**Kick-off memo: heavy robot with a long arm**

Forges and foundries still grind heavy parts by hand and can't find the people. We will build them a floor-mounted six-axis industrial robot arm, supplied with a valve box and a two-finger gripper. The control cabinet is a separate project.

**Work**
- 260 kg at the tool flange, at 3.1 m from the turning axis to the wrist centre.
- The load's centre may lie 0.6 m from the wrist centre and 0.25 m off the flange's axis, with the hand pointing any way.
- The three main axes reach 80°/s within a second, fully loaded. The wrist makes 100°/s and the flange 180°/s.
- Stations stand all round the robot. A cell must be able to narrow the swing with solid stops.
- Repeatability ±0.5 mm.
- The first job is steel rods of 16 mm, held endwise against a wheel. Other workpieces follow, so operators must change the tool by hand.

**Site**
- Steel cell floor, to which we weld. The fixed foot, with its plugs, gets 1.3 x 1.5 m.
- The customers' cranes lift 2,500 kg: robot, foot and tooling together.
- Grinding dust and coolant: IP54 overall, IP67 from the forearm outwards.
- 400 V three-phase, 3 kW on average; air at 6 bar. No lead may catch on neighbouring machines.
- The arm must hold its load when power fails, and know its position after six months switched off.
- Tool face to ISO 9409-1-160-6-M10.

**Business**
- 400 robots a year, at a works cost of 42,000 euros each without the cabinet.
- We have machining, gear cutting, grinding, sheet and plate work, welding and a paint shop. Outside suppliers do castings in any metal, forgings, plastic and rubber mouldings, extrusions and heat treatment, and drive makers sell from their catalogues.

## Design

**1. What the load asks of each joint**

The payload weighs 260 x 9.81 = 2,550 N. The arm's own masses are estimates until the first castings are weighed.

- J2, arm 75° forward: 690 kg hangs on the elbow, payload included. 690 x 9.81 x 1.014 m, plus about 1,050 for the arm itself, is 7,900 N m.
- J3, forearm about level: 2,550 x 1.71 = 4,360 N m, plus about 3,000 for hand and forearm, is 7,400 N m. Holding the hand level, with the load's centre 0.6 m ahead of the wrist, adds 1,530 and about 150 for the hand itself, which makes 9,100.
- J4 and J5: 1,530 N m, plus about 150 for the hand.
- J6: 2,550 x 0.25 = 640 N m.
- J1 carries no weight, but about 5,300 kg m² at full stretch. Reaching 80°/s (1.4 rad/s) in a second takes 7,400 N m.

**2. Drive the elbow from the shoulder**

The obvious layout puts J3's motor and reducer at the elbow. They weigh 33 and 93 kg, and 126 x 9.81 x 1.014 adds 1,250 N m to J2. Worse, J3 would then push back on the lower arm, so J2 would also have to hold J3's 7,400. That makes about 16,500, twice what the 8,200 N m reducer bears. So J3 turns a crank on the shoulder axis, and a link pulls the forearm's tail. Crank and tail are 450 mm long, link and lower arm 1,050 mm. The forearm therefore keeps its angle when J2 moves.

**3. No balancer**

Halving J2's load with a counterweight takes 4,000 / (9.81 x 0.5 m) = 815 kg. The robot would weigh 3,075 kg, too much for the crane. J2 is to hold its load unaided, with the bigger reducer asked for below, so a spring or gas balancer would only add cost.

**4. A bent link**

The parallelogram loses leverage as it flattens, so the controller keeps J3 less J2 between -64° and +65°. At +65° the lever is 450 x cos 65° = 190 mm, and J3's peak of 20,000 N m pulls 105 kN. Two 32008 tapered bearings in each eye share that; each bears about 70 kN at rest.

At -64° a straight link would pass 197 mm from the shoulder axis, through the crank's hub of 235 mm radius. The link is bent back by about 110 mm and passes outside. The bend costs strength: 105 kN x 109 mm on a section of 130 x 60 mm gives about 81 MPa with the direct pull, which ductile iron bears: even GJS-400 endures about 120 at a notch.

**5. One shoulder drive, used twice**

J2 and J3 each get the same 40 N m motor, 228:1 cycloidal reducer and round plate, one set on each cheek of the turret. 40 x 228, less a tenth lost, is 8,200 N m. The cost aim decides this: J3 could use its own ratio, but one set means one pattern, one spare and 800 a year. A four-point bearing between crank and lower arm supports both on their inner sides.

**6. Turn all round without winding up the cables**

A motor on J1's axis would force the harness outside, where it wraps round the foot. The motor stands 165 mm aside, and a 28 to 104 gear pair feeds a hollow reducer. A cable pipe of 90 mm bore runs up the middle; nine leads and hoses fill about a third of it.

The rim has 18 threads for dogs, 20° apart. Notches 72° to either side would run into two of them, so the rim's three notches stand 120° apart, each midway between two threads. The base carries a buffer for the dogs to meet.

**7. Keep the wrist motors out of the spray**

Motors at the wrist would add 37 kg there, or 620 N m on J3. That would use up most of the 800 N m that J3 has in hand with the load straight below the wrist. So the three motors stand behind the elbow, and 68-tooth wheels drive three concentric shafts through the forearm. Bevel pairs turn the corners at the wrist.

The inner shaft, 20 mm thick, would whirl at about 1,200 rpm and has to run at 1,730. Bronze steadies halfway hold it and the middle shaft.

**8. What each drive gives**

| Axis | Ratio | Rated / peak, N m | Needs at rest | Speed | Motor rpm |
|---|---|---|---|---|---|
| J1 | 219 | 7,000 / 17,500 | none | 100°/s | 3,650 |
| J2 | 228 | 8,200 / 20,000 | 7,900 | 105°/s | 3,990 |
| J3 | 228 | 8,200 / 20,000 | 7,400 to 9,100 | 95°/s | 3,610 |
| J4 | 189 | 1,950 / 4,900 | 1,680 | 120°/s | 3,780 |
| J5 | 189 | 1,880 / 4,700 | 1,680 | 120°/s | 3,780 |
| J6 | 110 | 1,000 / 2,500 | 640 | 200°/s | 3,680 |

The motors run to 4,000 rpm. Their spring-applied brakes hold without current: 50 x 228 = 11,400 N m at the shoulder. Long waits then draw little power.

**9. Material follows distance from the floor**

- Base: grey iron, sand-cast. Its weight loads no motor.
- Skirt, turret, lower arm, crank, link, elbow housing, wrist body and yoke: ductile iron, sand-cast. At 400 a year patterns pay, and weldments would need jigs, straightening and stress relief. Castings ask for draft, rounded edges, cored rooms and raised faces for milling.
- Forearm: A356-T6, cast round one core. Its 1.1 m tube weighs 17 kg, and would weigh 45 in iron. J3's peak puts about 86 MPa on the 176 x 154 mm section. The alloy yields at about 165; fatigue at the tube's root is still to be worked out.
- Gears: 16MnCr5, hobbed, hardened and ground.
- Shafts: ground stock, sawn and keyed.
- Guards, panel and boxes: laser-cut sheet, folded where needed.
- Encoder caps: moulded.

**10. A foot to weld down**

Two identical floor plates, turned half round to each other, are welded to the cell. The base plate screws onto them, so the robot can leave without cutting welds. Full stretch tips the base with about 20 kN m at rest. Eight M20 bolts take that with under 15 kN on the worst one. The six that hold the base plate see up to about 20 kN. Bolts and welds still have to be worked out for peak moves and the end stops' blow.

**11. Leads up the arm**

The harness leaves the pipe, hangs in a loop that pays out for J2, climbs inside the lower arm and ends in a junction box on the elbow's tail. There a plug block gives each wrist motor and encoder its own socket. A wrist motor takes 19 A at peak, on poles rated 25 A. Coiled hoses follow the wrist.

Four D cells in the base feed the encoders while the robot is switched off. Six months at 1 mA take 4.4 Ah, well below what such a cell holds.

**12. Tool end**

A hand-locked changer carries the gripper. Its fingers have vee grooves for the rod and knobs for inserts. Adapter, changer and gripper take about 32 kg of the payload.

**Bought**
- Motors, reducers, bevel pairs, bearings and seals
- Connectors, plug block, valve box, changer and gripper
- Floor duct

**Assembly**
1. Floor plates, base plate, base, J1 reducer, centre gear, skirt, turret.
2. Join crank and lower arm on the bench and lower them between the cheeks. The 410 mm reducers enter through 414 mm bores, followed by plates and motors.
3. Elbow housing on its pins, then the link.
4. Forearm, built up with its shafts; wrist motors; junction box.
5. J4 reducer, wrist body, J5 reducer, yoke, side plate, spur train, J6 reducer, flange.
6. Harness and grease before each cover closes; then zeros and tooling.

**Service**
- All motors come off from outside. Each takes its brake with it, so prop the arm first. A prop can slip: J2 and J3 each need a bolt-on lock for 9,100 N m. Before a wrist motor comes off, remove the tool and let the hand hang straight down.
- The J5 and J6 input bevels are bonded into their reducers and are changed with them, together with the bevels they were lapped with.

**Check against the brief**
- Payload at reach: the wrist centre gets to 3,091 mm, which is 3.1 m as rounded. Not shown for the load: with the hand pointing down, J2 needs 7,900 and J3 7,400 of 8,200 N m, on estimated masses. The bigger reducers below must settle it.
- Load centre 0.6 m out: met on J4 and J5; not shown on J2, with only 300 N m to spare on estimated masses. **Missed on J3** with forearm and hand level: 9,100 N m against 8,200 rated. Even a load right at the flange, 0.27 m ahead of the wrist, takes slightly more than the rating. The peak covers moves, but not long holding under power. Both shoulder drives need a 280:1 reducer rated for 10,000 N m, to be confirmed on weighed castings: 40 x 280 x 0.9 = 10,080, at 86°/s. It will be bigger, heavier and dearer: hubs, cheeks and link must make room for it, and its peak must be held to 20,000 N m to spare link and forearm.
- 0.25 m off the flange axis: met, 640 of 1,000 N m.
- Speeds: met, 95, 120 and 200°/s; the 280:1 reducers bring the 95 down to 86. A second's run-up: met. J1 takes 6,360 x 1.4 = 8,900 of 17,500 N m. J2 takes 7,900 + 690 x 1.05² x 1.4 = 9,000 and J3 9,100 + 260 x 2.31² x 1.4 = 11,000 of 20,000; the arm's own parts and the rotors add far less than the rest.
- All-round swing: met, ±180°. Solid stops: missed. The rim has its threads and the base a buffer, and the cell supplies the dogs, but none of them is sized for the blow. As delivered, only the controller ends J1, J2 and J3. These three, and the angle between J2 and J3, need solid end stops that halt the loaded arm at full speed. J1's must swing along for a few degrees, since a fixed one can't lie beyond ±180°. With the load's centre 0.6 m ahead of the wrist, J1 swings 5,300 + 260 x (3.69² - 3.09²) = 6,360 kg m². That is 6,360 x 1.75² / 2 = 9,700 J, plus the push of a motor that still drives; buffer, dogs and their screws must be sized for both. The present buffer is struck from the side and gives way by 28 mm at most, which would put about 350 kN on its one M16 stud.
- Repeatability: to be tested; the reducers' main bearings are preloaded.
- Tool change by hand: met, with the hand-locked changer. Rods: missed. The jaws reach the end of their travel just as the vees touch a 16 mm rod, so they can't press on it; the vees must be cut shallower.
- Foot: met, 1.1 x 1.3 m with plugs; welded as asked.
- Mass: 2,260 kg as modelled. That leaves 240 kg for the bigger shoulder drives and the end stops; to be checked once they are drawn.
- IP54 and IP67: missed, and to be tested once the last seals are in. Bare on the base, the connector panel would let coolant in. Its screws are up to 278 mm apart, too far to press a hard gasket, so it has a soft one of sponge rubber, 3 mm thick and pressed to 2. The panel stays unpainted under its screw heads, which earth the base past the gasket. The cable pipe's top is open, and the junction box has open corners and relies on IP67 plugs. Before the test, the pipe needs a seal that turns with the leads, and the box closed corners, a sealed lid and sealed lead entries. The valve box needs glands, since its ports are 3 to 5 mm wider than their leads, and the yoke's joint a lip seal outside its sealed ball bearing.
- 400 V and 6 bar: met. 3 kW average: to be tested.
- Holding without power: met. The brakes hold 11,400 N m against 9,100 at the shoulder, 15 x 189 = 2,800 against 1,680 at J4 and J5, and 15 x 110 = 1,650 against 640 at J6. Position memory: met by calculation.
- Leads clear of neighbours: missed. The harness runs inside the base and the lower arm, but its loop and the coiled hoses hang free. The hoses need a guide that keeps them close to the forearm and still lets J4 make its whole turn. The supply leads would lie loose across the floor, so a steel duct of 200 x 50 mm with a lid, not in the model yet, is to come with the robot, cut to length and welded down in the cell.
- Tool face: met, six M10 on a 160 mm circle and a 100 mm pilot.
- Volume: suits the processes chosen. Works cost: not costed, and to be worked out against the 42,000 euros before release. The shared shoulder drive, two motor sizes, castings and the missing balancer serve it.
- Tight places: the link clears the turret by an estimated 6 mm and the crank clears the lower arm by 5. Check both on the first castings.

The model that follows doesn't yet have the changes asked for above. It can't be released until the shoulder drives, end stops, joint locks, the seals of pipe, junction box, valve box and yoke, the shallower vees, the hose guide and the floor duct are in.

design.py (build123d, millimetres) builds the pieces and their assembly, and ends with product, the parts list, where each made piece names the folder of its shop programs. Its other words: bodies: what moves as one, the first standing still; joins: how the copies of a body hold; joints: a tree, each at 0 in the pose drawn; loops: pins that close a linkage; couples: gears, screws, belts and cables; cables: drawn only; order: each copy with the way it comes from, and how far; show: about six seconds of the product at work; stands: false if it is held, hung or bolted down; mounted: what a wall, door or bench holds; yearly: how many are made in a year; spec: the ratings, loads, sizes and flows of such a product; drives: what moves each axis; tools: tool points with their payload; tolerances: datums, sizes and fits that matter, by piece. Part 1 of 4:

FILE: design.py
"""Six-axis heavy robot with a parallelogram elbow drive: long arm, 260 kg at 3.1 m, with valve box and gripper."""

import math
from bisect import bisect
from collections import namedtuple
from functools import cache
from itertools import accumulate

from build123d import *


# ---------------------------------------------------------------- axes and pose
FLOOR_T, PLATE_T = 40, 30
SHOULDER_X, SHOULDER_Z = 370, 950
ARM_L, CRANK_L = 1050, 450
FORE_RISE, FORE_L, HAND_L = 200, 1700, 270
POSE_J1, POSE_J2, POSE_J3, POSE_J5 = -40, -49, -0.5, 90

# Each link's frame has x ahead, y to the robot's left and z up.
BASE = Pos(0, 0, FLOOR_T + PLATE_T)
TURRET = BASE * Rot(0, 0, 180 + POSE_J1)
SHOULDER = TURRET * Pos(SHOULDER_X, 0, SHOULDER_Z)
ARM = SHOULDER * Rot(0, POSE_J2, 0)
CRANK = SHOULDER * Rot(0, POSE_J3, 0)
ARM_TIP = ARM * Pos(0, 0, ARM_L)
ELBOW = ARM_TIP * Rot(0, POSE_J3 - POSE_J2, 0)
LINK = CRANK * Pos(-CRANK_L, 0, 0) * Rot(0, POSE_J2 - POSE_J3, 0)
FORE = ELBOW * Pos(0, 0, FORE_RISE)
WRIST = FORE * Pos(FORE_L, 0, 0)
YOKE = WRIST * Rot(0, POSE_J5 - 90, 0)

UP, DOWN = Vector(0, 0, 1), Vector(0, 0, -1)
AHEAD, BACK = Vector(1, 0, 0), Vector(-1, 0, 0)
LEFT, RIGHT = Vector(0, 1, 0), Vector(0, -1, 0)
ORIGIN = Vector(0, 0, 0)
CUT, TRIM = Mode.SUBTRACT, Mode.INTERSECT

# ---------------------------------------------------------------- standards
Thread = namedtuple("Thread", "pitch core clear head counterbore key")
METRIC = {
    3: Thread(0.5, 2.5, 3.4, 5.5, 6.5, 2.5),
    4: Thread(0.7, 3.3, 4.5, 7, 8, 3),
    5: Thread(0.8, 4.2, 5.5, 8.5, 10, 4),
    6: Thread(1, 5, 6.6, 10, 11, 5),
    8: Thread(1.25, 6.8, 9, 13, 14.5, 6),
    10: Thread(1.5, 8.5, 11, 16, 17.5, 8),
    12: Thread(1.75, 10.2, 13.5, 18, 20, 10),
    16: Thread(2, 14, 17.5, 24, 26, 14),
    20: Thread(2.5, 17.5, 22, 30, 33, 17),
}
# Parallel keys by shaft diameter: width, depth in the shaft, height above it (DIN 6885; the low form on tubes).
KEYS = {20: (6, 3.5, 2.5), 24: (8, 4, 3), 25: (8, 4, 3), 35: (10, 5, 3), 40: (10, 3, 3), 60: (10, 3, 3)}
KEY_ROOM = 0.3
SLIP = 0.04  # comes off a pilot or shaft that is pushed in by hand
WIDE_SLIP = 0.15  # the same on large pilots, whose seats are milled
PRESS = 0.03  # interference of bevel stubs, lip seals, roller bearings, the crank bearing and the yoke's dowels
SHRINK = 0.0015  # interference of the shaft wheels, as a share of their bore
SNUG = 0.014  # interference of deep-groove ball bearings (k5, N7)
RUN = 0.05  # radial play of what turns inside a bought unit
LEAD = 0.8  # lead-in chamfer
CORD, CORD_GROOVE, CORD_DEPTH, SEAL_Z = 3, 4, 2.4, 3.6  # O-rings on pilots and in faces, squeezed 20%
GASKET_T, GASKET_GAP = 1, 0.8  # flat gaskets, free and fitted
BACKLASH = 0.12

# Rolling bearings and lip seals: bore, outside, width
B6008, B6012, B6204, B6205 = (40, 68, 15), (60, 95, 18), (20, 47, 14), (25, 52, 15)
B6806, B6824, B6914 = (30, 42, 7), (120, 150, 16), (70, 100, 16)
B32008, B32014, FOUR_POINT = (40, 68, 19), (70, 110, 25), (200, 260, 25)
PIPE_SEAL, ELBOW_SEAL, LINK_SEAL = (100, 125, 12), (70, 90, 10), (50, 68, 8)
# Circlips for bores, DIN 472 and its light series: thickness, breadth and the groove's diameter
CIRCLIPS, CLIP_PLAY = {52: (2, 4.7, 55), 95: (2, 6.8, 98.5)}, 0.15

# ---------------------------------------------------------------- machined features
# "at" lies on the surface and "out" points out of the metal.
Pad = namedtuple("Pad", "name at out")
Seat = namedtuple("Seat", "name at out d depth fit lead", defaults=(True, LEAD))
Spigot = namedtuple("Spigot", "name at out d height foot")
Groove = namedtuple("Groove", "name at out d")  # for an O-ring in a face
Recess = namedtuple("Recess", "name at out bore")  # for a circlip, from "at" outward
Holes = namedtuple("Holes", "name at out d depth tap through head sunk cone ream", defaults=(0, True, 0, 0, False, False))


def tapped(name, at, out, m, depth, through=False):
    return Holes(name, [Vector(p) for p in at], out, METRIC[m].core, depth, m, through)


def clear(name, at, out, m, depth, sunk=0, cone=False):
    """Clearance holes, counterbored to "sunk" or countersunk."""
    head = 2.24 * m if cone else METRIC[m].counterbore * bool(sunk)
    return Holes(name, [Vector(p) for p in at], out, METRIC[m].clear, depth, 0, True, head, sunk, cone)


def reamed(name, at, out, d, depth, through=False):
    return Holes(name, [Vector(p) for p in at], out, d, depth, 0, through, ream=True)


def drilled_depth(holes):
    if holes.through:
        return holes.depth
    return holes.depth + (3 * METRIC[holes.tap].pitch if holes.tap else 2)


def facing(at, out, turn=0):
    """A place whose z points along out; its y is up, or to the left where out is upright."""
    side = UP.cross(out) if abs(out.Z) < 0.9 else LEFT.cross(out)
    return Plane(Vector(at), side, out).location * Rot(0, 0, turn)


def polar(r, angle):
    return r * math.cos(math.radians(angle)), r * math.sin(math.radians(angle))


def ring(at, out, r, angles, first=0):
    """Points on a circle: a count evenly spaced, or a list of angles."""
    if isinstance(angles, int):
        angles = [first + k * 360 / angles for k in range(angles)]
    return [(facing(at, out) * Pos(*polar(r, a))).position for a in angles]


def four(x, y, z=0):
    return [(sx * x, sy * y, z) for sx, sy in ((1, 1), (-1, 1), (-1, -1), (1, -1))]


def box(x0, y0, x1, y1, r=0):
    return [(x0, y0, r), (x1, y0, r), (x1, y1, r), (x0, y1, r)]


def eased(x0, y0, x1, y1, c=0.5):
    """A rectangle with its corners broken."""
    return [(x0 + c, y0), (x1 - c, y0), (x1, y0 + c), (x1, y1 - c), (x1 - c, y1), (x0 + c, y1), (x0, y1 - c), (x0, y0 + c)]


def octagon(width, r=0):
    return [(*polar(width / 2 / math.cos(math.radians(22.5)), 22.5 + 45 * k), r) for k in range(8)]


def cut_square(width, corner, r=0):
    a, b = width / 2, width / 2 - corner
    return [(x, y, r) for x, y in ((a, -b), (a, b), (b, a), (-b, a), (-a, b), (-a, -b), (-b, -a), (b, -a))]


def both_sides(half):
    """An outline from its half on the positive side of the first axis."""
    return half + [(p[0], -p[1], *p[2:]) for p in reversed(half)]


# ---------------------------------------------------------------- sketching and building steps
def corners(points):
    """For each corner (x, y[, radius]): where its round begins, its middle, where it ends, and its centre."""
    out = []
    for before, here, after in zip(points[-1:] + points[:-1], points, points[1:] + points[:1]):
        p, r = Vector(*here[:2]), here[2] if len(here) > 2 else 0
        if not r:
            out.append((p, None, p, None))
            continue
        u, v = (Vector(*before[:2]) - p).normalized(), (Vector(*after[:2]) - p).normalized()
        half, inward = math.acos(u.dot(v)) / 2, (u + v).normalized()
        centre = p + inward * (r / math.sin(half))
        out.append((p + u * (r / math.tan(half)), centre - inward * r, p + v * (r / math.tan(half)), centre))
    return out


def outline(points):
    edges, turns = [], corners(points)
    for (a, mid, b, _), (following, *_) in zip(turns, turns[1:] + turns[:1]):
        if mid is not None:
            edges.append(Edge.make_three_point_arc(a, mid, b))
        if (following - b).length > 1e-6:
            edges.append(Edge.make_line(b, following))
    return Face(Wire(edges))


def prism(plane, points, length, draft, edge, mode):
    sketch, way = plane * outline(points), plane.z_dir * math.copysign(1, length)
    if sketch.normal_at().dot(way) < 0:
        sketch = plane * outline(points[::-1])
    with BuildPart(mode=Mode.PRIVATE) as piece:
        extrude(sketch, abs(length), dir=way, taper=draft)
        if edge:
            fillet(piece.faces().sort_by(Axis(ORIGIN, way))[-1].edges(), edge)
    add(piece.part, mode=mode)


def upright(points, z0, z1, draft=0, edge=0, mode=Mode.ADD):
    """Extrudes a plan (x, y) from z0 to z1, with draft and a rounded far edge."""
    prism(Plane.XY.offset(z0), points, z1 - z0, draft, edge, mode)


def across(points, y0, y1, draft=0, edge=0, mode=Mode.ADD):
    """Extrudes a side view (x, z) from y0 to y1."""
    prism(Plane.XZ.offset(-y0), points, y0 - y1, draft, edge, mode)


def lengthwise(points, x0, x1, draft=0, edge=0, mode=Mode.ADD):
    """Extrudes an end view (y, z) from x0 to x1."""
    prism(Plane.YZ.offset(x0), points, x1 - x0, draft, edge, mode)


def spun(profile, at=ORIGIN, out=UP):
    """The solid of a half section (radius, height[, round]) about an axis."""
    return facing(at, out) * Solid.revolve(Plane.XZ * outline(profile), 360, Axis.Z)


def turned(profile, at=ORIGIN, out=UP, mode=Mode.ADD):
    add(spun(profile, at, out), mode=mode)


def disc(d, z0, z1, at=ORIGIN, out=UP, mode=Mode.ADD):
    turned(box(0, z0, d / 2, z1), at, out, mode)


def boss(d, z0, z1, at=ORIGIN, out=UP, edge=3, draft=3, mode=Mode.ADD):
    """A cast boss, d across at its top, with draft and a rounded edge."""
    foot = d / 2 + abs(z1 - z0) * math.tan(math.radians(draft))
    turned([(0, z0), (foot, z0), (d / 2, z1, edge), (0, z1)], at, out, mode)


def hole_section(holes):
    r, deep = holes.d / 2, drilled_depth(holes)
    mouth = holes.tap / 2 or r
    if holes.cone:
        top = [(holes.head / 2, 1), (holes.head / 2, 0), (r, r - holes.head / 2)]
    elif holes.head:
        top = [(holes.head / 2, 1), (holes.head / 2, -holes.sunk), (r, -holes.sunk)]
    else:
        top = [(mouth, 1)]
    if holes.through:
        return [(0, 1), *top, (mouth, -deep - 0.5), (0, -deep - 0.5)]
    thread = [(mouth, -holes.depth), (r, -holes.depth)] if holes.tap else []
    return [(0, 1), *top, *thread, (r, -deep), (0, -deep - 0.36 * r)]


def machine(features):
    """Cuts seats, spigots, grooves and holes into the piece being built."""
    for f in features:
        if isinstance(f, Seat):
            r, lead = f.d / 2, f.lead * f.fit
            mouth = [(r + lead, 0.2), (r + lead, 0), (r, -lead)] if lead else [(r, 0.2)]
            turned([(0, 0.2), *mouth, (r, -f.depth), (0, -f.depth)], f.at, f.out, CUT)
        elif isinstance(f, Spigot):
            r = f.d / 2
            turned([(r - LEAD, 0), (r, -LEAD), (r, -f.height), (f.foot / 2, -f.height), (f.foot / 2, 0)], f.at, f.out, CUT)
        elif isinstance(f, Groove):
            turned(box((f.d - CORD_GROOVE) / 2, -CORD_DEPTH, (f.d + CORD_GROOVE) / 2, 0.2), f.at, f.out, CUT)
        elif isinstance(f, Recess):
            t, _, d = CIRCLIPS[f.bore]
            disc(d, 0, t + CLIP_PLAY, f.at, f.out, CUT)
    for f in features:
        if isinstance(f, Holes):
            add([spun(hole_section(f), p, f.out) for p in f.at], mode=CUT)


def keyway(shaft, z0, z1):
    """The keyway of a hub, toward +x."""
    width, _, high = KEYS[shaft]
    upright(box(0, -width / 2 - 0.01, shaft / 2 + high + KEY_ROOM, width / 2 + 0.01), z0, z1, mode=CUT)


def key(shaft, z0, z1, mode=Mode.ADD):
    """A round-ended key in a shaft along z, toward +x; or, cut, its seat."""
    width, deep, high = KEYS[shaft]
    lengthwise(box(-width / 2, z0, width / 2, z1, width / 2), shaft / 2 - deep, shaft / 2 + high, mode=mode)


def tooth_ring(module, teeth):
    """An involute wheel's outline, 20 degrees, with a tooth on +x."""
    pitch = module * teeth / 2
    base, tip, root = pitch * math.cos(math.radians(20)), pitch + module, pitch - 1.25 * module

    def involute(r):
        angle = math.acos(min(base / r, 1))
        return math.tan(angle) - angle

    def point(r, k, side):
        half = (math.pi * module / 2 - BACKLASH) / (2 * pitch) + involute(pitch) - involute(r)
        return Vector(*polar(r, 360 * k / teeth + side * math.degrees(half)))

    start, edges = max(base, root), []
    radii = (start, (start + 2 * tip) / 3 - 0.45 * module, tip)
    for k in range(teeth):
        for side in (-1, 1):
            edges.append(Edge.make_three_point_arc(*(point(r, k, side) for r in radii)))
            if start > root:
                edges.append(Edge.make_line(point(root, k, side), point(start, k, side)))
        edges.append(Edge.make_three_point_arc(point(tip, k, -1), polar(tip, 360 * k / teeth), point(tip, k, 1)))
        edges.append(Edge.make_line(point(root, k, 1), point(root, k + 1, -1)))
    return Face(Wire(edges))


Teeth = namedtuple("Teeth", "module count z0 z1")


def tip_radius(teeth):
    return teeth.module * (teeth.count + 2) / 2


def cut_teeth(teeth):
    blank = Face(Wire.make_circle(tip_radius(teeth) + 2), [tooth_ring(teeth.module, teeth.count).outer_wire()])
    extrude(Pos(0, 0, teeth.z0 - 0.5) * blank, teeth.z1 - teeth.z0 + 1, dir=UP, mode=CUT)


# A sheet piece: a flat outline with holes (x, y, d) and windows, and flanges that fold up from straight edges of it.
# A flange stands on the edge that follows corner "edge"; its holes are (along that edge, height, d).
Sheet = namedtuple("Sheet", "t outline holes flanges windows", defaults=((), (), ()))
Flange = namedtuple("Flange", "edge height holes", defaults=((),))


def flange_edge(sheet, flange):
    """Start, direction, outward direction and length of the edge that a flange stands on."""
    a, b = (Vector(*sheet.outline[(flange.edge + k) % len(sheet.outline)][:2]) for k in (0, 1))
    along = (b - a).normalized()
    return a, along, along.cross(UP), (b - a).length


def fold(sheet):
    t = sheet.t
    upright(sheet.outline, 0, t)
    for window in sheet.windows:
        upright(window, 0, t, mode=CUT)
    if sheet.holes:
        add([spun(box(0, 0, d / 2, t), (x, y, 0)) for x, y, d in sheet.holes], mode=CUT)
    for flange in sheet.flanges:
        start, along, out, length = flange_edge(sheet, flange)
        bend = [(0, 0), (2 * t, 0, 2 * t), (2 * t, flange.height), (t, flange.height), (t, t, t), (0, t)]
        prism(Plane(start, out, -along), bend, -length, 0, 0, Mode.ADD)
        for s, high, d in flange.holes:
            disc(d, t, 2 * t, start + along * s + UP * high, out, CUT)


def section(x, y0, y1, z0, z1, n, slope):
    """A full, rounded outline across x, widest at z = 0, from where both halves lean in by the draft."""
    y, half, edges = (y0 + y1) / 2, (y1 - y0) / 2, []
    for high in (z1, z0):
        lean = slope * abs(high)
        turns = [k * math.pi / 400 for k in range(401)]
        rise = [abs(math.sin(t)) ** (2 / n) if 0 < k < 400 else 0 for k, t in enumerate(turns)]
        fine = [Vector(x, y + (half - lean * r) * math.copysign(abs(math.cos(t)) ** (2 / n), math.cos(t)), high * r) for t, r in zip(turns, rise)]
        run = [0, *accumulate((b - a).length for a, b in zip(fine, fine[1:]))]
        spots = [(bisect(run, s := run[-1] * k / 20) - 1, s) for k in range(1, 20)]
        points = [fine[0], *(fine[i] + (fine[i + 1] - fine[i]) * ((s - run[i]) / (run[i + 1] - run[i])) for i, s in spots), fine[-1]]
        ways = [Vector(0, -lean, way * high).normalized() * (run[-1] / 20) for way in (1, -1)]
        edges.append(Edge.make_spline(points, ways, parameters=list(range(21)), scale=False))
    return Wire(edges)


def even(rows, count=32):
    """Rows at even steps, on curves that pass through the given ones and never overshoot them."""
    steps = [b[0] - a[0] for a, b in zip(rows, rows[1:])]
    rates = [[(v - u) / h for u, v in zip(a, b)] for a, b, h in zip(rows, rows[1:], steps)]
    slopes = [rates[0], *([2 * p * q / (p + q) if p * q > 0 else 0 for p, q in zip(a, b)] for a, b in zip(rates, rates[1:])), rates[-1]]
    out = []
    for i in range(count):
        s, k = i * sum(steps) / (count - 1), 0
        while k < len(steps) - 1 and s > steps[k]:
            s, k = s - steps[k], k + 1
        t, h = s / steps[k], steps[k]
        weights = (1 + 2 * t) * (1 - t) ** 2, t * t * (3 - 2 * t), t * (1 - t) ** 2 * h, t * t * (t - 1) * h
        out.append([sum(w * v for w, v in zip(weights, column)) for column in zip(rows[k], rows[k + 1], slopes[k], slopes[k + 1])])
    return out


def lofted(rows, at, wall=0, draft=2):
    """A smooth solid through rows (x, y0, y1, z0, z1, fullness); with a wall, the room inside it."""
    rows = [(x, y0 + wall, y1 - wall, z0 + wall, z1 - wall, n) for x, y0, y1, z0, z1, n in rows]
    return Solid.make_loft([at * section(*row, math.tan(math.radians(draft))) for row in even(rows)])


# ================================================================ standard parts
@cache
def cap_screw(m, length):
    """ISO 4762."""
    size = METRIC[m]
    with BuildPart() as screw:
        turned([(0, -length), (m / 2 - 0.6, -length), (m / 2, 0.6 - length), (m / 2, 0), (size.head / 2, 0), (size.head / 2, 0.9 * m), (size.head / 2 - 0.1 * m, m), (0, m)])
        with BuildSketch(Plane.XY.offset(m)):
            RegularPolygon(size.key / 2, 6, major_radius=False)
        extrude(amount=-0.55 * m, mode=CUT)
    return screw.part


@cache
def flat_screw(m, length):
    """ISO 10642."""
    with BuildPart() as screw:
        turned([(0, -length), (m / 2 - 0.6, -length), (m / 2, 0.6 - length), (m / 2, -0.62 * m), (1.12 * m, 0), (0, 0)])
        with BuildSketch():
            RegularPolygon(0.32 * m, 6, major_radius=False)
        extrude(amount=-0.36 * m, mode=CUT)
    return screw.part


@cache
def set_screw(m, length):
    """ISO 4026."""
    with BuildPart() as screw:
        turned([(0, -length), (m / 2 - 0.6, -length), (m / 2, 0.6 - length), (m / 2, 0), (0, 0)])
        with BuildSketch():
            RegularPolygon(m / 4, 6, major_radius=False)
        extrude(amount=-0.4 * m, mode=CUT)
    return screw.part


@cache
def dowel(d, length):
    """ISO 2338."""
    with BuildPart() as pin:
        turned([(0, 0), (d / 2 - 1, 0), (d / 2, 1), (d / 2, length - 1), (d / 2 - 1, length), (0, length)])
    return pin.part


@cache
def diamond_pin(d, length):
    """A round shank, and a head that is relieved toward +x and -x: it bears on two lands, across the line to the other pin or pilot"""
    r, land, neck = (d - SLIP) / 2, d / 8, length / 2 - 1
    with BuildPart() as pin:
        turned([(0, neck), (r, neck), (r, length - 1), (r - 1, length), (0, length)])
        upright([(-land, -r), (land, -r), (0.7 * r, 0), (land, r), (-land, r), (-0.7 * r, 0)], neck, length, mode=TRIM)
        turned([(0, 0), (d / 2 - 1, 0), (d / 2, 1), (d / 2, neck), (0, neck)])
    return pin.part


@cache
def washer(bore, outside, t):
    with BuildPart() as ring_:
        turned(box(bore / 2, 0, outside / 2, t))
    return ring_.part


@cache
def parallel_key(shaft, length):
    with BuildPart() as bar:
        key(shaft, 0, length)
    return bar.part


@cache
def o_ring(pilot):
    with BuildPart() as cord:
        Torus(pilot / 2 - CORD_DEPTH + CORD / 2, CORD / 2)
    return cord.part


def face_ring(frame, groove):
    """The O-ring that lies in a face's groove."""
    with BuildPart() as cord:
        Torus(groove.d / 2, CORD / 2)
    return frame * facing(groove.at + groove.out * (CORD / 2 - CORD_DEPTH), groove.out) * cord.part


def circlip(frame, recess):
    t, breadth, d = CIRCLIPS[recess.bore]
    with BuildPart() as clip:
        turned(box(d / 2 - breadth, 0, d / 2, t))
        upright(box(0, -d / 8, d, d / 8), 0, t, mode=CUT)
    return frame * facing(recess.at, recess.out) * clip.part


@cache
def nut(m, flats, height):
    """ISO 4032."""
    with BuildPart() as hexagon:
        with BuildSketch():
            RegularPolygon(flats / 2, 6, major_radius=False)
            Circle(m / 2, mode=CUT)
        extrude(amount=height)
    return hexagon.part


@cache
def lip_seal(bore, outside, width):
    r, big = bore / 2, (outside + PRESS) / 2
    with BuildPart() as seal:
        turned([(r, 0.55 * width), (r + 1.5, 0), (big, 0), (big, width), (big - 2, width), (big - 2, 2), (r + 3, 2), (r + 2, 0.8 * width), (r, 0.8 * width)])
    return seal.part


@cache
def ball_bearing(bore, outside, width):
    """The inner ring with its row of balls, drawn as a torus, and the outer ring."""
    middle, ball = (bore + outside) / 4, min(0.15 * (outside - bore), 0.36 * width)
    with BuildPart() as inner:
        turned(eased(bore / 2, 0, middle - 0.65 * ball, width))
        with Locations((0, 0, width / 2)):
            Torus(middle, ball)
    with BuildPart() as outer:
        turned(eased(middle + 0.65 * ball, 0, outside / 2, width))
        with Locations((0, 0, width / 2)):
            Torus(middle, ball + RUN / 2, mode=CUT)
    return inner.part, outer.part


@cache
def taper_bearing(bore, outside, width):
    """The cone with its rollers, back face at the top, and the cup, back face on z = 0."""
    r, wall = bore / 2, (outside - bore) / 2
    low, high = r + 0.6 * wall, r + 0.85 * wall
    with BuildPart() as cone:
        turned([(r, 1), (low - 2, 1), (low - 2, 2), (low + (high - low) * 2 / (0.8 * width) - RUN, 2), (high - RUN, 0.8 * width), (r + 0.45 * wall, 0.88 * width), (r + 0.45 * wall, width), (r + 1, width), (r, width - 1)])
    with BuildPart() as cup:
        turned([(low, 0), (outside / 2 - 1, 0), (outside / 2, 1), (outside / 2, 0.8 * width), (high, 0.8 * width)])
    return cone.part, cup.part


def screws(frame, holes, shape, lift=0):
    """A screw in each hole; lift is the thickness of what lies between its head and the hole."""
    return [frame * facing(p + holes.out * (lift - holes.sunk), holes.out) * shape for p in holes.at]


def threads(*patterns):
    return [{"male": False, "d": h.tap, "pitch": METRIC[h.tap].pitch, "from": list(p), "to": list(p - h.out * h.depth)} for h in patterns for p in h.at]


def pilot_groove(d, z):
    turned(box(d / 2 - CORD_DEPTH, z - CORD_GROOVE / 2, d / 2 + 1, z + CORD_GROOVE / 2), mode=CUT)


# ================================================================ servo motors
# z = 0 is the flange's face; the body lies above it, and the plugs are toward -y.
Motor = namedtuple("Motor", "width length flange pilot circle screw shaft shaft_l dome")
MAIN = Motor(174, 226, 20, 114.3, 200, 12, 35, 79, 96)
SMALL = Motor(130, 200, 16, 110, 145, 8, 24, 50, 78)
PILOT_L = 8
BOARD_W, BOARD_T, BOARD_HOLE, BOARD_POST, BOARD_SCREW_D, BOARD_PLUG = 56, 1.6, 22, 6, 3.2, -21
BOARD_OUTLINE = box(-BOARD_W / 2, -BOARD_W / 2, BOARD_W / 2, BOARD_W / 2, 6)
CAP_WALL, CAP_TRAY, CAP_DOME, CAP_LUMP, CAP_DRAFT, CAP_BLEND, PLUG_D = 2.5, 18, 48, 38, 3, 1.5, 16


def motor_holes(motor, at, out, turn=0):
    return ring(at, out, motor.circle / 2, 4, 45 + turn)


def flange_holes(motor):
    return clear("flange", motor_holes(motor, (0, 0, motor.flange), UP), UP, motor.screw, motor.flange)


def cap_points(motor, z):
    return ring((0, 0, z), UP, motor.width / 2 - 13, 4, 45)


def motor_threads(motor):
    posts = tapped("board", four(BOARD_HOLE, BOARD_HOLE, motor.length + BOARD_POST), UP, 3, 8)
    return posts, tapped("cap", cap_points(motor, motor.length), UP, 4, 10)


def power_plug(motor):
    """Where the power and brake lead leaves its plug, toward the flange."""
    return Vector(0, -motor.width / 2 - 20, motor.length - 85)


def encoder_plug(motor):
    return Vector(0, 15 - motor.width / 2, motor.length + GASKET_GAP + CAP_LUMP)


@cache
def motor_case(motor):
    w, top, bearing = motor.width, motor.length, motor.shaft + 19
    with BuildPart() as case:
        upright(cut_square(w, 0.07 * w, 4), 0, motor.flange)
        upright(octagon(w, 6), motor.flange, top)
        turned([(0, -PILOT_L), (motor.pilot / 2 - LEAD, -PILOT_L), (motor.pilot / 2 - SLIP / 2, LEAD - PILOT_L), (motor.pilot / 2 - SLIP / 2, 0), (0, 0)])
        pilot_groove(motor.pilot, -PILOT_L / 2)
        for seam in (motor.flange + 22, top - 62):
            turned(box(0.515 * w, seam, w, seam + 1.5), mode=CUT)
        upright(box(-22, -w / 2 - 10, 22, 2 - w / 2, 4), top - 58, top - 10)
        disc(34, 0, 68, power_plug(motor))
        for p in four(BOARD_HOLE, BOARD_HOLE):
            disc(7, top, top + BOARD_POST, p)
        shaft, room = motor.shaft / 2 + 3, 0.44 * w
        turned([(0, -PILOT_L), (shaft, -PILOT_L), (shaft, 4), (bearing, 4), (bearing, 24), (room, 24), (room, top - 34), (bearing, top - 34), (bearing, top - 14), (shaft, top - 14), (shaft, top), (0, top)], mode=CUT)
        machine([flange_holes(motor), *motor_threads(motor)])
    return case.part


@cache
def motor_stator(motor):
    """Laminated pack and winding heads"""
    bore, back, end = 0.27 * motor.width, 0.44 * motor.width, motor.length - 76
    with BuildPart() as stator:
        turned([(bore, 44), (bore + 4, 44), (bore + 4, 28, 6), (back - 5, 28, 6), (back - 5, 44), (back, 44), (back, end - 16), (back - 5, end - 16), (back - 5, end, 6), (bore + 4, end, 6), (bore + 4, end - 16), (bore, end - 16)])
    return stator.part


@cache
def motor_brake(motor):
    """Spring-applied brake round the rotor's friction disc"""
    top, r = motor.length - 34, 0.4 * motor.width
    with BuildPart() as brake:
        turned(box(motor.shaft / 2 + 8, top - 38, r, top))
        turned(box(0, top - 32.3, r - 9, top - 26.7), mode=CUT)
    return brake.part


@cache
def motor_bearing(motor):
    r, big = motor.shaft / 2 + 2.5 + RUN / 2, motor.shaft + 19
    with BuildPart() as bearing:
        turned(box(r, 0, big, 20))
        for z in (0, 18):
            turned(box(r + 6, z, big - 6, z + 2), mode=CUT)
    return bearing.part


@cache
def motor_rotor(motor):
    """Keyed shaft, magnet core, brake disc and encoder magnet"""
    end, journal, core, top = motor.shaft / 2 - 0.01, motor.shaft / 2 + 2.5, 0.27 * motor.width - 1, motor.length
    collar, friction = journal + 4, 0.4 * motor.width - 10
    with BuildPart() as rotor:
        turned([(0, -motor.shaft_l), (end - LEAD, -motor.shaft_l), (end, LEAD - motor.shaft_l), (end, -PILOT_L), (journal, -PILOT_L), (journal, 24.1), (collar, 24.1), (collar, 44), (core, 44), (core, top - 92), (collar, top - 92),
                (collar, top - 66), (friction, top - 66), (friction, top - 61), (collar, top - 61), (collar, top - 34.1), (journal, top - 34.1), (journal, top - 4), (4, top - 4), (4, top + BOARD_POST - 1), (0, top + BOARD_POST - 1)])
        key(motor.shaft, 3 - motor.shaft_l, -PILOT_L - 5)
    return rotor.part


@cache
def cap_form(motor, inset):
    """The encoder cap's outer form, or with an inset the room under it."""
    w, plug = motor.width, encoder_plug(motor)
    with BuildPart() as form:
        upright(octagon(motor.dome - 2 * inset, 12 - inset), 0, CAP_DOME - inset, CAP_DRAFT, 6 - inset)
        for plan, height in ((box(-24 + inset, plug.Y - 16 + inset, 24 - inset, 0, 7 - inset), CAP_LUMP), (octagon(w - 2 * inset, 8 - inset), CAP_TRAY)):
            upright(plan, 0, height - inset, CAP_DRAFT, 4 - inset)
            fillet([edge for edge in form.new_edges if edge.center().Z > 0.1], CAP_BLEND + inset)
        for p in cap_points(motor, 0):
            wall = 0.7 * inset
            turned([(0, CAP_WALL - inset), (4.2 + wall, CAP_WALL - inset), (4.8 + wall, CAP_TRAY), (0, CAP_TRAY)], p, mode=CUT)
    return form.part


def cap_openings(motor):
    plug = encoder_plug(motor)
    holes = [spun(box(0, 0, METRIC[4].clear / 2, CAP_WALL), p) for p in cap_points(motor, 0)]
    return [*holes, spun(box(0, CAP_LUMP - CAP_WALL, PLUG_D / 2, CAP_LUMP), (plug.X, plug.Y, 0))]


def encoder_cap(motor):
    with BuildPart() as cap:
        add(cap_form(motor, 0))
        add(cap_form(motor, CAP_WALL), mode=CUT)
        add(cap_openings(motor), mode=CUT)
    return cap.part


def make_main_cap():
    return encoder_cap(MAIN)


def make_wrist_cap():
    return encoder_cap(SMALL)


def cap_gasket(motor):
    return Sheet(GASKET_T, octagon(motor.width, 8), [(p.X, p.Y, METRIC[4].clear) for p in cap_points(motor, 0)], windows=[octagon(motor.width - 42, 8)])


def make_main_gasket():
    return sheet_piece(cap_gasket(MAIN))


def make_wrist_gasket():
    return sheet_piece(cap_gasket(SMALL))


def make_encoder_board():
    """Reads the magnet on the rotor's end"""
    with BuildPart() as board:
        upright(BOARD_OUTLINE, 0, BOARD_T)
        with Locations(*four(BOARD_HOLE, BOARD_HOLE)):
            Hole(BOARD_SCREW_D / 2)
    return board.part


@cache
def encoder_socket():
    """A keyed panel socket with its plug, snapped into the cap."""
    r = PLUG_D / 2
    with BuildPart() as socket:
        turned([(0, -8), (r - 1, -8), (r + 0.4, -CAP_WALL - 0.6), (r + 0.4, -CAP_WALL), (r - 0.05, -CAP_WALL), (r - 0.05, 0), (11, 0), (11, 14, 1), (8, 16), (7, 24), (0, 24)])
    return socket.part


# ================================================================ two-stage cycloidal reducers
# z = 0 is the case's mounting face; the spigot lies below it, and the output's face at "high".
Reducer = namedtuple("Reducer", "spigot spigot_l flange flange_l barrel barrel_l output high pilot pilot_l sleeve bore low top case_ring output_ring")
SKIRT_ANGLES = tuple(235 + 30 * k for k in range(11))
J1_UNIT = Reducer(470, 7, 536, 78, 536, 78, 452, 95, 330, 8, 170, 104, 10, 110, (16, 248, 16, 0), (16, 195, SKIRT_ANGLES, 32))
SHOULDER_UNIT = Reducer(360, 50, 410, 28, 360, 80, 330, 93, 0, 0, 60, 35, 5, 128, (12, 193, 16, 0), (16, 145, 16, 32))
J4_UNIT = Reducer(240, 22, 296, 50, 296, 50, 230, 56, 150, 6, 90, 60, -22, 40, (10, 135, 16, 11), (10, 100, 12, 22))
J5_UNIT = Reducer(160, 8, 224, 74, 224, 74, 170, 84, 100, 4, 50, 25, -8, 60, (8, 100, 12, 9), (10, 68, 12, 22))
J6_UNIT = Reducer(150, 8, 200, 40, 200, 40, 150, 48, 80, 4, 44, 20, -6, 36, (8, 88, 12, 9), (8, 60, 12, 18))
GEAR_SCREWS, GEAR_PILOT = (8, 72, 6, 18), 116


def case_points(unit, at, out):
    return ring(at, out, unit.case_ring[1], unit.case_ring[2], 180 / unit.case_ring[2])


def output_points(unit, at, out):
    return ring(at, out, *unit.output_ring[1:3])


def case_holes(unit):
    return clear("case", case_points(unit, (0, 0, unit.flange_l), UP), UP, unit.case_ring[0], unit.flange_l, unit.case_ring[3])


def output_threads(unit):
    return tapped("output", output_points(unit, (0, 0, unit.high), UP), UP, unit.output_ring[0], unit.output_ring[3])


def gear_threads():
    return tapped("centre gear", ring((0, 0, J1_UNIT.top), UP, *GEAR_SCREWS[1:3]), UP, GEAR_SCREWS[0], GEAR_SCREWS[3])


def carrier_section(unit, play):
    """The output carrier's rim, with the races of its two main bearings."""
    r, floor = min(unit.output, unit.spigot - 16) / 2 - 4 + play, max(12 - unit.spigot_l, 4) - play
    step = floor + 0.6 * (unit.barrel_l - floor)
    races = [(r + dr, z + dz) for z in (floor + 7, step - 7) for dr, dz in ((0, -4), (4, 0), (0, 4))]
    return [(0, floor), (r, floor), *races, (r, step - play), ((unit.output - WIDE_SLIP) / 2 + play, step - play)]


@cache
def reducer_case(unit):
    r = (unit.spigot - WIDE_SLIP) / 2
    with BuildPart() as case:
        turned([(0, -unit.spigot_l), (r - LEAD, -unit.spigot_l), (r, LEAD - unit.spigot_l), (r, 0), (unit.flange / 2, 0), (unit.flange / 2, unit.flange_l, 1.5), (0, unit.flange_l)])
        if unit.barrel_l > unit.flange_l:
            disc(unit.barrel, 0, unit.barrel_l)
        pilot_groove(unit.spigot, -SEAL_Z)
        turned([*carrier_section(unit, RUN), ((unit.output - WIDE_SLIP) / 2 + RUN, unit.barrel_l), (0, unit.barrel_l)], mode=CUT)
        if unit is not SHOULDER_UNIT:
            disc(unit.sleeve + 2, -unit.spigot_l, unit.barrel_l, mode=CUT)
        machine([case_holes(unit)])
    return case.part


@cache
def reducer_output(unit):
    r, top = (unit.output - WIDE_SLIP) / 2, unit.high + unit.pilot_l
    with BuildPart() as output:
        turned([*carrier_section(unit, 0), (r, unit.high - LEAD), (r - LEAD, unit.high), (0, unit.high)])
        if unit.pilot:
            pilot = unit.pilot / 2 - SLIP / 2
            turned([(0, unit.high), (pilot, unit.high), (pilot, top - LEAD), (pilot - LEAD, top), (0, top)])
        if unit is J1_UNIT:
            pilot_groove(unit.pilot, unit.high + SEAL_Z)
        disc(unit.sleeve + 2 * RUN, -unit.spigot_l, top if unit.top > unit.high or unit is J4_UNIT else unit.top + 2, mode=CUT)
        disc(unit.sleeve + 10, sleeve_collar(unit) - RUN, sleeve_collar(unit) + 6 + RUN, mode=CUT)
        machine([output_threads(unit)])
    return output.part


def sleeve_collar(unit):
    return max(unit.low, 10) + 8


@cache
def reducer_input(unit):
    """The input gear that comes with the reducer, carried by its bearing in the output."""
    with BuildPart() as sleeve:
        disc(unit.sleeve, unit.low, unit.top)
        disc(unit.sleeve + 8, sleeve_collar(unit), sleeve_collar(unit) + 6)
        disc(unit.bore, unit.low, unit.top, mode=CUT)
        if unit is J1_UNIT:
            machine([Seat("gear", UP * unit.top, UP, GEAR_PILOT, 6), gear_threads()])
        else:
            keyway(unit.bore, unit.low, unit.top)
    return sleeve.part


# ================================================================ floor plates and base
FLOOR_W, FLOOR_L, FLOOR_X, PLATE_BREAK = 355, 1300, 322.5, 1
FLOOR_OUTLINE = box(-FLOOR_W / 2, -FLOOR_L / 2, FLOOR_W / 2, FLOOR_L / 2, 5)
PLATE_OUTLINE = both_sides([(357, 350, 5), (-357, 350, 5), (-357, 275, 15), (-410, 275, 5)])
PLATE_SCREWS = [*four(275, 329), (-380, 240, 0), (-380, -240, 0)]
FOOT_BOLTS = [*four(305, 235), *four(240, 275)]
FOOT_T, BASE_L, BASE_W, BASE_H, BASE_TOP, BASE_ROOF = 32, 345, 310, 145, 190, 124
BASE_PLAN = both_sides([(BASE_L, 140, 8), (268, 140, 20), (192, 214, 20), (192, BASE_W, 8), (-192, BASE_W, 8), (-192, 214, 20), (-268, 140, 20), (-BASE_L, 140, 8)])
BASE_ROOM = both_sides([(400, 120, 10), (258, 120, 20), (172, 204, 20), (172, 288, 10), (-172, 288, 10), (-172, 204, 20), (-258, 120, 20), (-323, 120, 10)])
PANEL_X, PANEL_Z, PANEL_T, REAR_W, REAR_H, HORN_H, STOP_Z = 475, 80, 4, 305, 158, 200, 164
PANEL_GASKET_T = 2  # sponge rubber, drawn as pressed; 3 thick when free
PANEL_FACE = PANEL_X - PANEL_GASKET_T
PANEL_SCREWS = [(y, z) for y in (-278, 0, 278) for z in (-62, 62)]
SOCKET_Y, SOCKET_HOLES = (-215, -125), (16, 51.5)  # mates with bulkhead housings of size 16B, 32 x 103
BATTERY_Y, BATTERY_HOLES, AIR_AT, EARTH_AT, LUG_T = 150, 42, (-55, -25), (-55, 30), 1.5
PIPE_D, PIPE_BORE, PIPE_FLANGE, PIPE_Z, PIPE_L, PIPE_T = 100, 90, 136, 175, 245, 7
STOP_BOLTS, STOP_H, STOP_POST = [(372, -32), (372, 32)], 34, 432
GUARD_BOLTS = (-20, 20)

PLATE_CUTS = dict(
    floor=clear("floor screws", [(x, y, PLATE_T) for x, y, _ in PLATE_SCREWS], UP, 20, PLATE_T),
    base=tapped("base bolts", [(x, y, PLATE_T) for x, y, _ in FOOT_BOLTS], UP, 20, PLATE_T, True),
)
# One plate serves both sides, turned half round.
FLOOR_CUTS = [tapped("base plate", [(x + FLOOR_X, y, FLOOR_T) for x, y, _ in PLATE_SCREWS if x < 0], UP, 20, FLOOR_T, True)]
BASE_CUTS = dict(
    underside=Pad("underside", ORIGIN, DOWN),
    top=Pad("reducer face", UP * BASE_TOP, UP),
    stop_face=Pad("stop face", UP * STOP_Z, UP),
    rear=Pad("panel face", AHEAD * PANEL_FACE, AHEAD),
    seat=Seat("reducer pilot", UP * BASE_TOP, UP, J1_UNIT.spigot, 8),
    pipe_seat=Seat("pipe flange", UP * (BASE_TOP - 8), UP, PIPE_FLANGE, BASE_TOP - 8 - PIPE_Z),
    pipe_groove=Groove("pipe seal", UP * PIPE_Z, UP, 101),
    feet=clear("foot bolts", [(x, y, FOOT_T) for x, y, _ in FOOT_BOLTS], UP, 20, FOOT_T, 2),
    reducer=tapped("reducer screws", case_points(J1_UNIT, UP * BASE_TOP, UP), UP, 16, 36),
    pipe=tapped("pipe screws", ring(UP * PIPE_Z, UP, 59, 4, 45), UP, 6, 12),
    stop=tapped("stop bolts", [(x, y, STOP_Z) for x, y in STOP_BOLTS], UP, 20, 26, True),
    panel=tapped("panel screws", [(PANEL_FACE, y, PANEL_Z + z) for y, z in PANEL_SCREWS], AHEAD, 6, 12),
    **{f"lift_{side}": tapped("transport bracket", [(x, way.Y * (BASE_W + 3), z) for x in (-168, 425) for z in (62, 120)], way, 12, 14) for side, way in (("left", LEFT), ("right", RIGHT))},
)


def make_floor_plate():
    with BuildPart() as plate:
        upright(FLOOR_OUTLINE, 0, FLOOR_T)
        chamfer(plate.edges().group_by(Axis.Z)[-1], PLATE_BREAK)
        machine(FLOOR_CUTS)
    return plate.part


def make_base_plate():
    with BuildPart() as plate:
        upright(PLATE_OUTLINE, 0, PLATE_T)
        chamfer(plate.edges().group_by(Axis.Z)[-1], PLATE_BREAK)
        machine(PLATE_CUTS.values())
    return plate.part


@cache
def base_form():
    with BuildPart() as form:
        upright(box(-BASE_L - 1, -BASE_W - 1, BASE_L + 30, BASE_W + 1, 14), 0, FOOT_T, 2, 4)
        upright(BASE_PLAN, 0, BASE_H, 1.5, 3.5)
        turned([(0, BASE_H - 5), (284, BASE_H - 5), (283, BASE_H + 2), (272, BASE_H + 14, 25), (270, BASE_TOP), (0, BASE_TOP)])
        upright(box(BASE_L - 12, -REAR_W, PANEL_X + 20, REAR_W, 12), 0, REAR_H, 1.5, 6)
        for side in (1, -1):
            upright(box(BASE_L - 8, side * 222, PANEL_X + 20, side * (REAR_W + 2), 14), 0, HORN_H, 1.5, 7)
            for x in (-168, 425):
                upright(box(x - 21, side * (BASE_W - 14), x + 21, side * (BASE_W + 4)), 0, 140, 1.2)
            upright(box(-44, side * 286, 44, side * 340, 8), BASE_H + 1, BASE_H - 14, 20, mode=CUT)
        upright(box(345, -105, PANEL_X + 20, 105, 10), REAR_H - 4, STOP_Z, 5)
        upright(box(-335, -30, -290, 30, 8), BASE_H - 4, BASE_H + 30, 5, 3)
        lengthwise(box(-400, -10, 400, 250), PANEL_FACE, PANEL_X + 30, mode=CUT)
    return form.part


@cache
def base_room():
    """Open below, at the pipe and behind the connector panel, and cored up into both horns"""
    with BuildPart() as room:
        upright(BASE_ROOM, -40, BASE_ROOF, edge=8)
        turned([(0, 0), (228, 0), (222, 156, 12), (PIPE_BORE / 2, 156), (PIPE_BORE / 2, BASE_TOP + 40), (0, BASE_TOP + 40)])
        upright(box(BASE_L + 8, -REAR_W + 20, PANEL_X - 24, REAR_W - 20, 10), -40, STOP_Z - 26, edge=8)
        for side in (1, -1):
            upright(box(BASE_L + 16, side * 243, PANEL_X - 32, side * (REAR_W - 28), 9), STOP_Z - 30, HORN_H - 20, edge=6)
        lengthwise(box(-262, PANEL_Z - 50, 262, PANEL_Z + 50, 12), PANEL_X - 40, PANEL_X + 40)
        lengthwise(box(SOCKET_Y[0] - 28, PANEL_Z - 57, SOCKET_Y[1] + 28, PANEL_Z + 57, 6), PANEL_X - 36, PANEL_X + 36)
    return room.part


def casting(form, room, cuts):
    with BuildPart() as piece:
        add(form)
        add(room, mode=CUT)
        machine(cuts.values())
    return piece.part


def make_base():
    return casting(base_form(), base_room(), BASE_CUTS)


def around(centre, half):
    return [(centre + x, y) for x, y, _ in four(*half)]


PANEL = Sheet(
    PANEL_T, box(-292, -72, 292, 72, 6),
    [*((y, z, 6.6) for y, z in PANEL_SCREWS), (*AIR_AT, 20)],
    windows=[*(box(y - 17, -43, y + 17, 43, 3) for y in SOCKET_Y), box(BATTERY_Y - 39, -39, BATTERY_Y + 39, 39, 18)],
)
SOCKET_POINTS = [p for y in SOCKET_Y for p in around(y, SOCKET_HOLES)]
PANEL_CUTS = dict(
    sockets=tapped("sockets", [(*p, PANEL_T) for p in SOCKET_POINTS], UP, 4, PANEL_T, True),
    battery=tapped("battery case", [(*p, PANEL_T) for p in around(BATTERY_Y, (BATTERY_HOLES, BATTERY_HOLES))], UP, 4, PANEL_T, True),
    earth=tapped("earth screw", [(*EARTH_AT, PANEL_T)], UP, 6, PANEL_T, True),
)


def sheet_piece(sheet, cuts=()):
    with BuildPart() as piece:
        fold(sheet)
        machine(cuts)
    return piece.part


def make_connector_panel():
    return sheet_piece(PANEL, PANEL_CUTS.values())


# Its windows are the openings in the base's panel face.
PANEL_GASKET = Sheet(
    PANEL_GASKET_T, PANEL.outline, [(y, z, 6.6) for y, z in PANEL_SCREWS],
    windows=[box(-262, -50, 262, 50, 12), box(SOCKET_Y[0] - 28, -57, SOCKET_Y[1] + 28, 57, 6)],
)


def make_panel_gasket():
    return sheet_piece(PANEL_GASKET)


@cache
def panel_socket():
    """Bulkhead housing with its insert and locking levers."""
    with BuildPart() as socket:
        upright(box(-21.5, -56.5, 21.5, 56.5, 4), 0, 4)
        upright(box(-21, -46, 21, 46, 5), 4, 28)
        upright(box(-16, -42, 16, 42, 3), -22, 0)
        for side in (1, -1):
            upright(box(-27, side * 22, 27, side * 40, 2), 12, 26)
            for hand in (1, -1):
                across([(hand * x, z) for x, z in ((24.2, 24), (25.4, 24), (25.4, 62), (24.6, 62), (23.4, 57), (23.4, 56), (24.2, 56))], side * 24, side * 38)
        upright(box(-16, -41, 16, 41, 3), 16, 28, mode=CUT)
        machine([clear("flange", four(*SOCKET_HOLES, 4), UP, 4, 4)])
    return socket.part


@cache
def cable_hood():
    with BuildPart() as hood:
        upright(box(-16, -41, 16, 41, 3), 16, 28)
        upright(box(-22, -56, 22, 56, 8), 28, 96, 4, 3)
        for side in (1, -1):
            across([(-22.8, 49), (22.8, 49), (24, 54), (24, 56), (-24, 56), (-24, 54)], side * 25, side * 37)
        turned([(0, 96), (18, 96), (18, 104), (16, 104), (16, 108), (18, 108), (18, 124, 4), (0, 124)])
    return hood.part


CELL_D, CELL_L, CELL_PITCH, CELL_ROOM = 33, 61, 17.8, 34.6  # IEC R20, which is 34.2 across at most


@cache
def battery_case():
    with BuildPart() as case:
        upright(box(-48, -48, 48, 48, 5), 0, 3)
        upright(box(-38, -38, 38, 38, 18), -CELL_L - 1, 0)
        for p in four(CELL_PITCH, CELL_PITCH):
            disc(CELL_ROOM, 3 - CELL_L, 3, p, mode=CUT)
        machine([clear("flange", four(BATTERY_HOLES, BATTERY_HOLES, 3), UP, 4, 3)])
    return case.part


@cache
def battery_lid():
    with BuildPart() as lid:
        upright(box(-48, -48, 48, 48, 5), 0, 3)
        upright(box(-37, -37, 37, 37, 16), 3, 10, 5, 2)
        machine([clear("flange", four(BATTERY_HOLES, BATTERY_HOLES, 3), UP, 4, 3)])
    return lid.part


@cache
def cell():
    with BuildPart() as can:
        turned([(0, 0), (CELL_D / 2, 0, 1), (CELL_D / 2, CELL_L - 1.5, 1), (4.5, CELL_L - 1.5), (4.5, CELL_L), (0, CELL_L)])
    return can.part


@cache
def grommet(hole, t, bore):
    r = hole / 2
    with BuildPart() as ring_:
        turned([(bore / 2, -t - 3), (r + 0.5, -t - 3), (r + 1.2, -t), (r, -t), (r, 0), (r + 4, 0), (r + 4, 8, 2), (r, 22, 1), (bore / 2, 22)])
    return ring_.part


STOP_END = 468
STOP_OUTLINE = both_sides([(STOP_END, 36, 4), (395, 52, 30), (350, 52, 12)])
STOP_CUTS = dict(
    bolts=clear("bolts", [(x, y, STOP_H) for x, y in STOP_BOLTS], UP, 20, STOP_H),
    post=tapped("buffer", [(STOP_POST, 0, STOP_H)], UP, 16, STOP_H, True),
    guard=tapped("guard screws", [(STOP_END, y, STOP_H / 2) for y in GUARD_BOLTS], AHEAD, 8, 16),
)


def make_stop_block():
    with BuildPart() as block:
        upright(STOP_OUTLINE, 0, STOP_H)
        machine(STOP_CUTS.values())
    return block.part


@cache
def stop_buffer():
    """Meets the dogs that a cell screws to the skirt's rim to narrow J1; with the full range none is fitted, and the controller ends it"""
    with BuildPart() as buffer:
        turned([(0, -26), (7.4, -26), (8, -25.4), (8, 0), (28, 0), (28, 36, 4), (21, 42), (21, 76, 5), (0, 76)])
    return buffer.part


STOP_GUARD = Sheet(3, [(2, -60, 4), (122, -60), (122, 60), (2, 60, 4)], [(STOP_H / 2, y, 9) for y in GUARD_BOLTS], [Flange(1, 70)])


def make_stop_guard():
    return sheet_piece(STOP_GUARD)


PIPE_CUTS = [clear("flange screws", ring(UP * PIPE_T, UP, 59, 4, 45), UP, 6, PIPE_T)]
PIPE_PROFILE = [(PIPE_BORE / 2, 0), ((PIPE_FLANGE - WIDE_SLIP) / 2, 0), ((PIPE_FLANGE - WIDE_SLIP) / 2, PIPE_T), (PIPE_D / 2, PIPE_T), (PIPE_D / 2, PIPE_L - 3), (PIPE_D / 2 - 1, PIPE_L), (PIPE_BORE / 2, PIPE_L)]

def turned_piece(profile, cuts=(), teeth=None, keyed=None):
    with BuildPart() as piece:
        turned(profile)
        if teeth:
            cut_teeth(teeth)
        if keyed:
            keyway(*keyed)
        machine(cuts)
    return piece.part


def make_cable_pipe():
    return turned_piece(PIPE_PROFILE, PIPE_CUTS)


# ================================================================ J1: skirt, centre gear, motor
SKIRT_D, SKIRT_FOOT, SKIRT_LOW, SKIRT_RIM, SKIRT_TOP = 706, BASE_TOP + J1_UNIT.high, 300, 326, 330
DOME_TOP, GEAR_ROOM_D, GEAR_ROOF, PEDESTAL_D, PEDESTAL_TOP, MOTOR_PLATE_T = 410, 280, 366, 160, 470, 27
PEDESTAL_SCREW_R, GEAR_DOME = 68, 386
J1_ANGLE, J1_TURN = 205, 45  # where the motor stands, and how it is turned
CENTRE_TEETH, J1_TEETH = Teeth(2.5, 104, 38, 63), Teeth(2.5, 28, 0, 29)
J1_OFFSET = CENTRE_TEETH.module * (CENTRE_TEETH.count + J1_TEETH.count) / 2
J1_AT = Vector(*polar(J1_OFFSET, J1_ANGLE))
GEAR_Z, J1_PINION_Z = BASE_TOP + J1_UNIT.top, 336
TURRET_BOLT_R, TURRET_ANGLES = 274, [90, 110, 130, 150, 170, 188, 252, 270]
TURRET_FRONT_ANGLES, DOWEL_ANGLES = [-50, -30, -10, 10, 30, 50], [0, 160]
NOTCH_ANGLES, GUARD_Y, GUARD_SCREWS = (60, 180, 300), 58, (-60, 40)  # the notches lie midway between the dogs' threads
GUARD_PAD = box(GUARD_SCREWS[0] - 22, GUARD_Y - 6, GUARD_SCREWS[1] + 22, GUARD_Y + 48, 10)


def turret_points(z, angles):
    return ring(UP * z, UP, TURRET_BOLT_R, angles)


SKIRT_CUTS = dict(
    underside=Pad("reducer face", UP * SKIRT_FOOT, DOWN),
    top=Pad("turret face", UP * SKIRT_TOP, UP),
    dome=Pad("guard face", UP * DOME_TOP, UP),
    pedestal=Pad("pedestal", UP * PEDESTAL_TOP, UP),
    pilot=Seat("reducer pilot", UP * SKIRT_FOOT, DOWN, J1_UNIT.pilot, J1_UNIT.pilot_l + 1),
    bearing=Seat("gear bearing", UP * GEAR_ROOF, DOWN, B6824[1] + SLIP, B6824[2]),  # G7: the outer ring's load stands still, so it slides in
    relief=Seat("bearing relief", UP * (GEAR_ROOF + B6824[2]), DOWN, 138, 2, False),
    seal=Seat("pipe seal", UP * DOME_TOP, UP, PIPE_SEAL[1], PIPE_SEAL[2]),
    plate_seat=Seat("motor plate pilot", J1_AT + UP * PEDESTAL_TOP, UP, 92, 7),
    reducer=clear("reducer screws", output_points(J1_UNIT, UP * SKIRT_RIM, UP), UP, 16, SKIRT_RIM - SKIRT_FOOT, 17),
    turret=tapped("turret screws", turret_points(SKIRT_TOP, TURRET_ANGLES + TURRET_FRONT_ANGLES), UP, 16, SKIRT_TOP - SKIRT_LOW, True),
    dowels=reamed("dowels", turret_points(SKIRT_TOP, DOWEL_ANGLES), UP, 12, 16),
    plate=tapped("motor plate", ring(J1_AT + UP * PEDESTAL_TOP, UP, PEDESTAL_SCREW_R, 4, J1_TURN), UP, 8, 20),
    plate_groove=Groove("motor plate seal", J1_AT + UP * PEDESTAL_TOP, UP, 107),
    grease=tapped("grease inlet and outlet", ring(UP * GEAR_DOME, UP, 122, (10, 290)), UP, 10, GEAR_DOME - GEAR_ROOF, True),
    guard=tapped("cable guard", [(x, GUARD_Y + 28, DOME_TOP) for x in GUARD_SCREWS], UP, 8, 14),
    dogs=tapped("limit dogs", ring(UP * SKIRT_RIM, UP, 330, 18, 10), UP, 10, 14),
)


@cache
def skirt_form():
    r = SKIRT_D / 2
    with BuildPart() as form:
        turned([(0, SKIRT_FOOT), (226, SKIRT_FOOT), (228, SKIRT_LOW), (r, SKIRT_LOW), (r - 1, SKIRT_RIM, 5), (300, SKIRT_RIM), (299, SKIRT_TOP), (258, SKIRT_TOP), (257, SKIRT_RIM),
                (160, SKIRT_RIM, 6), (157, GEAR_DOME, 14), (98, GEAR_DOME, 6), (96, 402, 5), (77, 402), (76, DOME_TOP), (0, DOME_TOP)])
        boss(PEDESTAL_D, SKIRT_RIM - 2, PEDESTAL_TOP, J1_AT, edge=0, draft=1.2)
        upright(GUARD_PAD, 380, DOME_TOP, 3)
        for angle in NOTCH_ANGLES:
            prism(Plane(UP * (SKIRT_RIM + 1), polar(1, angle), UP), box(r - 24, -26, r + 20, 26, 8), -13, 10, 0, CUT)
    return form.part


@cache
def skirt_room():
    """The grease room of the centre gear and its pinion"""
    with BuildPart() as room:
        turned([(0, SKIRT_FOOT - 40), (GEAR_ROOM_D / 2, SKIRT_FOOT - 40), (GEAR_ROOM_D / 2, GEAR_ROOF, 3), (55, GEAR_ROOF), (55, DOME_TOP + 40), (0, DOME_TOP + 40)])
        turned([(0, J1_PINION_Z - 22), (42, J1_PINION_Z - 22, 5), (42, PEDESTAL_TOP + 40), (0, PEDESTAL_TOP + 40)], J1_AT)
    return room.part


def make_skirt():
    return casting(skirt_form(), skirt_room(), SKIRT_CUTS)


GEAR_JOURNAL = (B6824[0] + SNUG) / 2
CENTRE_PROFILE = [(52, -5), (GEAR_PILOT / 2 - SLIP / 2, -5), (GEAR_PILOT / 2 - SLIP / 2, 0), (85, 0), (85, CENTRE_TEETH.z0), (tip_radius(CENTRE_TEETH), CENTRE_TEETH.z0), (tip_radius(CENTRE_TEETH), CENTRE_TEETH.z1),
                  (63.5, CENTRE_TEETH.z1), (63.5, GEAR_ROOF - GEAR_Z), (GEAR_JOURNAL, GEAR_ROOF - GEAR_Z), (GEAR_JOURNAL, 81), (GEAR_JOURNAL - LEAD, 81 + LEAD), (52, 81 + LEAD)]
CENTRE_CUTS = [clear("screws", ring(UP * CENTRE_TEETH.z1, UP, *GEAR_SCREWS[1:3]), UP, 8, CENTRE_TEETH.z1, 9)]


def make_centre_gear():
    return turned_piece(CENTRE_PROFILE, CENTRE_CUTS, CENTRE_TEETH)


# A motor pinion: teeth at z = 0, and at the other end a keyed bore, with a set screw opposite the key
Pinion = namedtuple("Pinion", "teeth length hub motor")


def pinion_grip(pinion):
    return pinion.length - pinion.motor.shaft_l + PILOT_L - 2


def pinion_profile(pinion):
    bore, tip, end, grip = pinion.motor.shaft / 2, tip_radius(pinion.teeth), pinion.length, pinion_grip(pinion)
    return [(bore + 4.5, 0), (tip, 0), (tip, pinion.teeth.z1), (pinion.hub / 2, pinion.teeth.z1), (pinion.hub / 2, end - LEAD), (pinion.hub / 2 - LEAD, end), (bore + LEAD, end), (bore, end - LEAD), (bore, grip), (bore + 4.5, grip)]


def pinion_screw(pinion):
    return tapped("set screw", [(-pinion.hub / 2, 0, pinion.length - 14)], BACK, 6, (pinion.hub - pinion.motor.shaft) / 2 + 1, True)


def motor_pinion(pinion):
    return turned_piece(pinion_profile(pinion), [pinion_screw(pinion)], pinion.teeth, (pinion.motor.shaft, pinion_grip(pinion), pinion.length))


J1_PINION = Pinion(J1_TEETH, PEDESTAL_TOP + MOTOR_PLATE_T - PILOT_L - J1_PINION_Z, 57, MAIN)


def make_j1_pinion():
    return motor_pinion(J1_PINION)


MOTOR_PLATE_OUTLINE = cut_square(180, 14, 6)
MOTOR_PLATE_CUTS = dict(
    pilot=Seat("motor pilot", UP * MOTOR_PLATE_T, UP, MAIN.pilot, PILOT_L + 1),
    bore=Seat("pinion passage", UP * (MOTOR_PLATE_T - PILOT_L - 1), UP, 80, MOTOR_PLATE_T - PILOT_L + 5, False),
    spigot=Spigot("pedestal pilot", DOWN * 6, DOWN, 92 - SLIP, 6, 270),
    pedestal=clear("pedestal screws", ring(UP * MOTOR_PLATE_T, UP, PEDESTAL_SCREW_R, 4), UP, 8, MOTOR_PLATE_T, 11),
    motor=tapped("motor screws", motor_holes(MAIN, UP * MOTOR_PLATE_T, UP), UP, 12, MOTOR_PLATE_T, True),
)


def make_motor_plate():
    with BuildPart() as plate:
        upright(MOTOR_PLATE_OUTLINE, -6, MOTOR_PLATE_T)
        machine(MOTOR_PLATE_CUTS.values())
    return plate.part
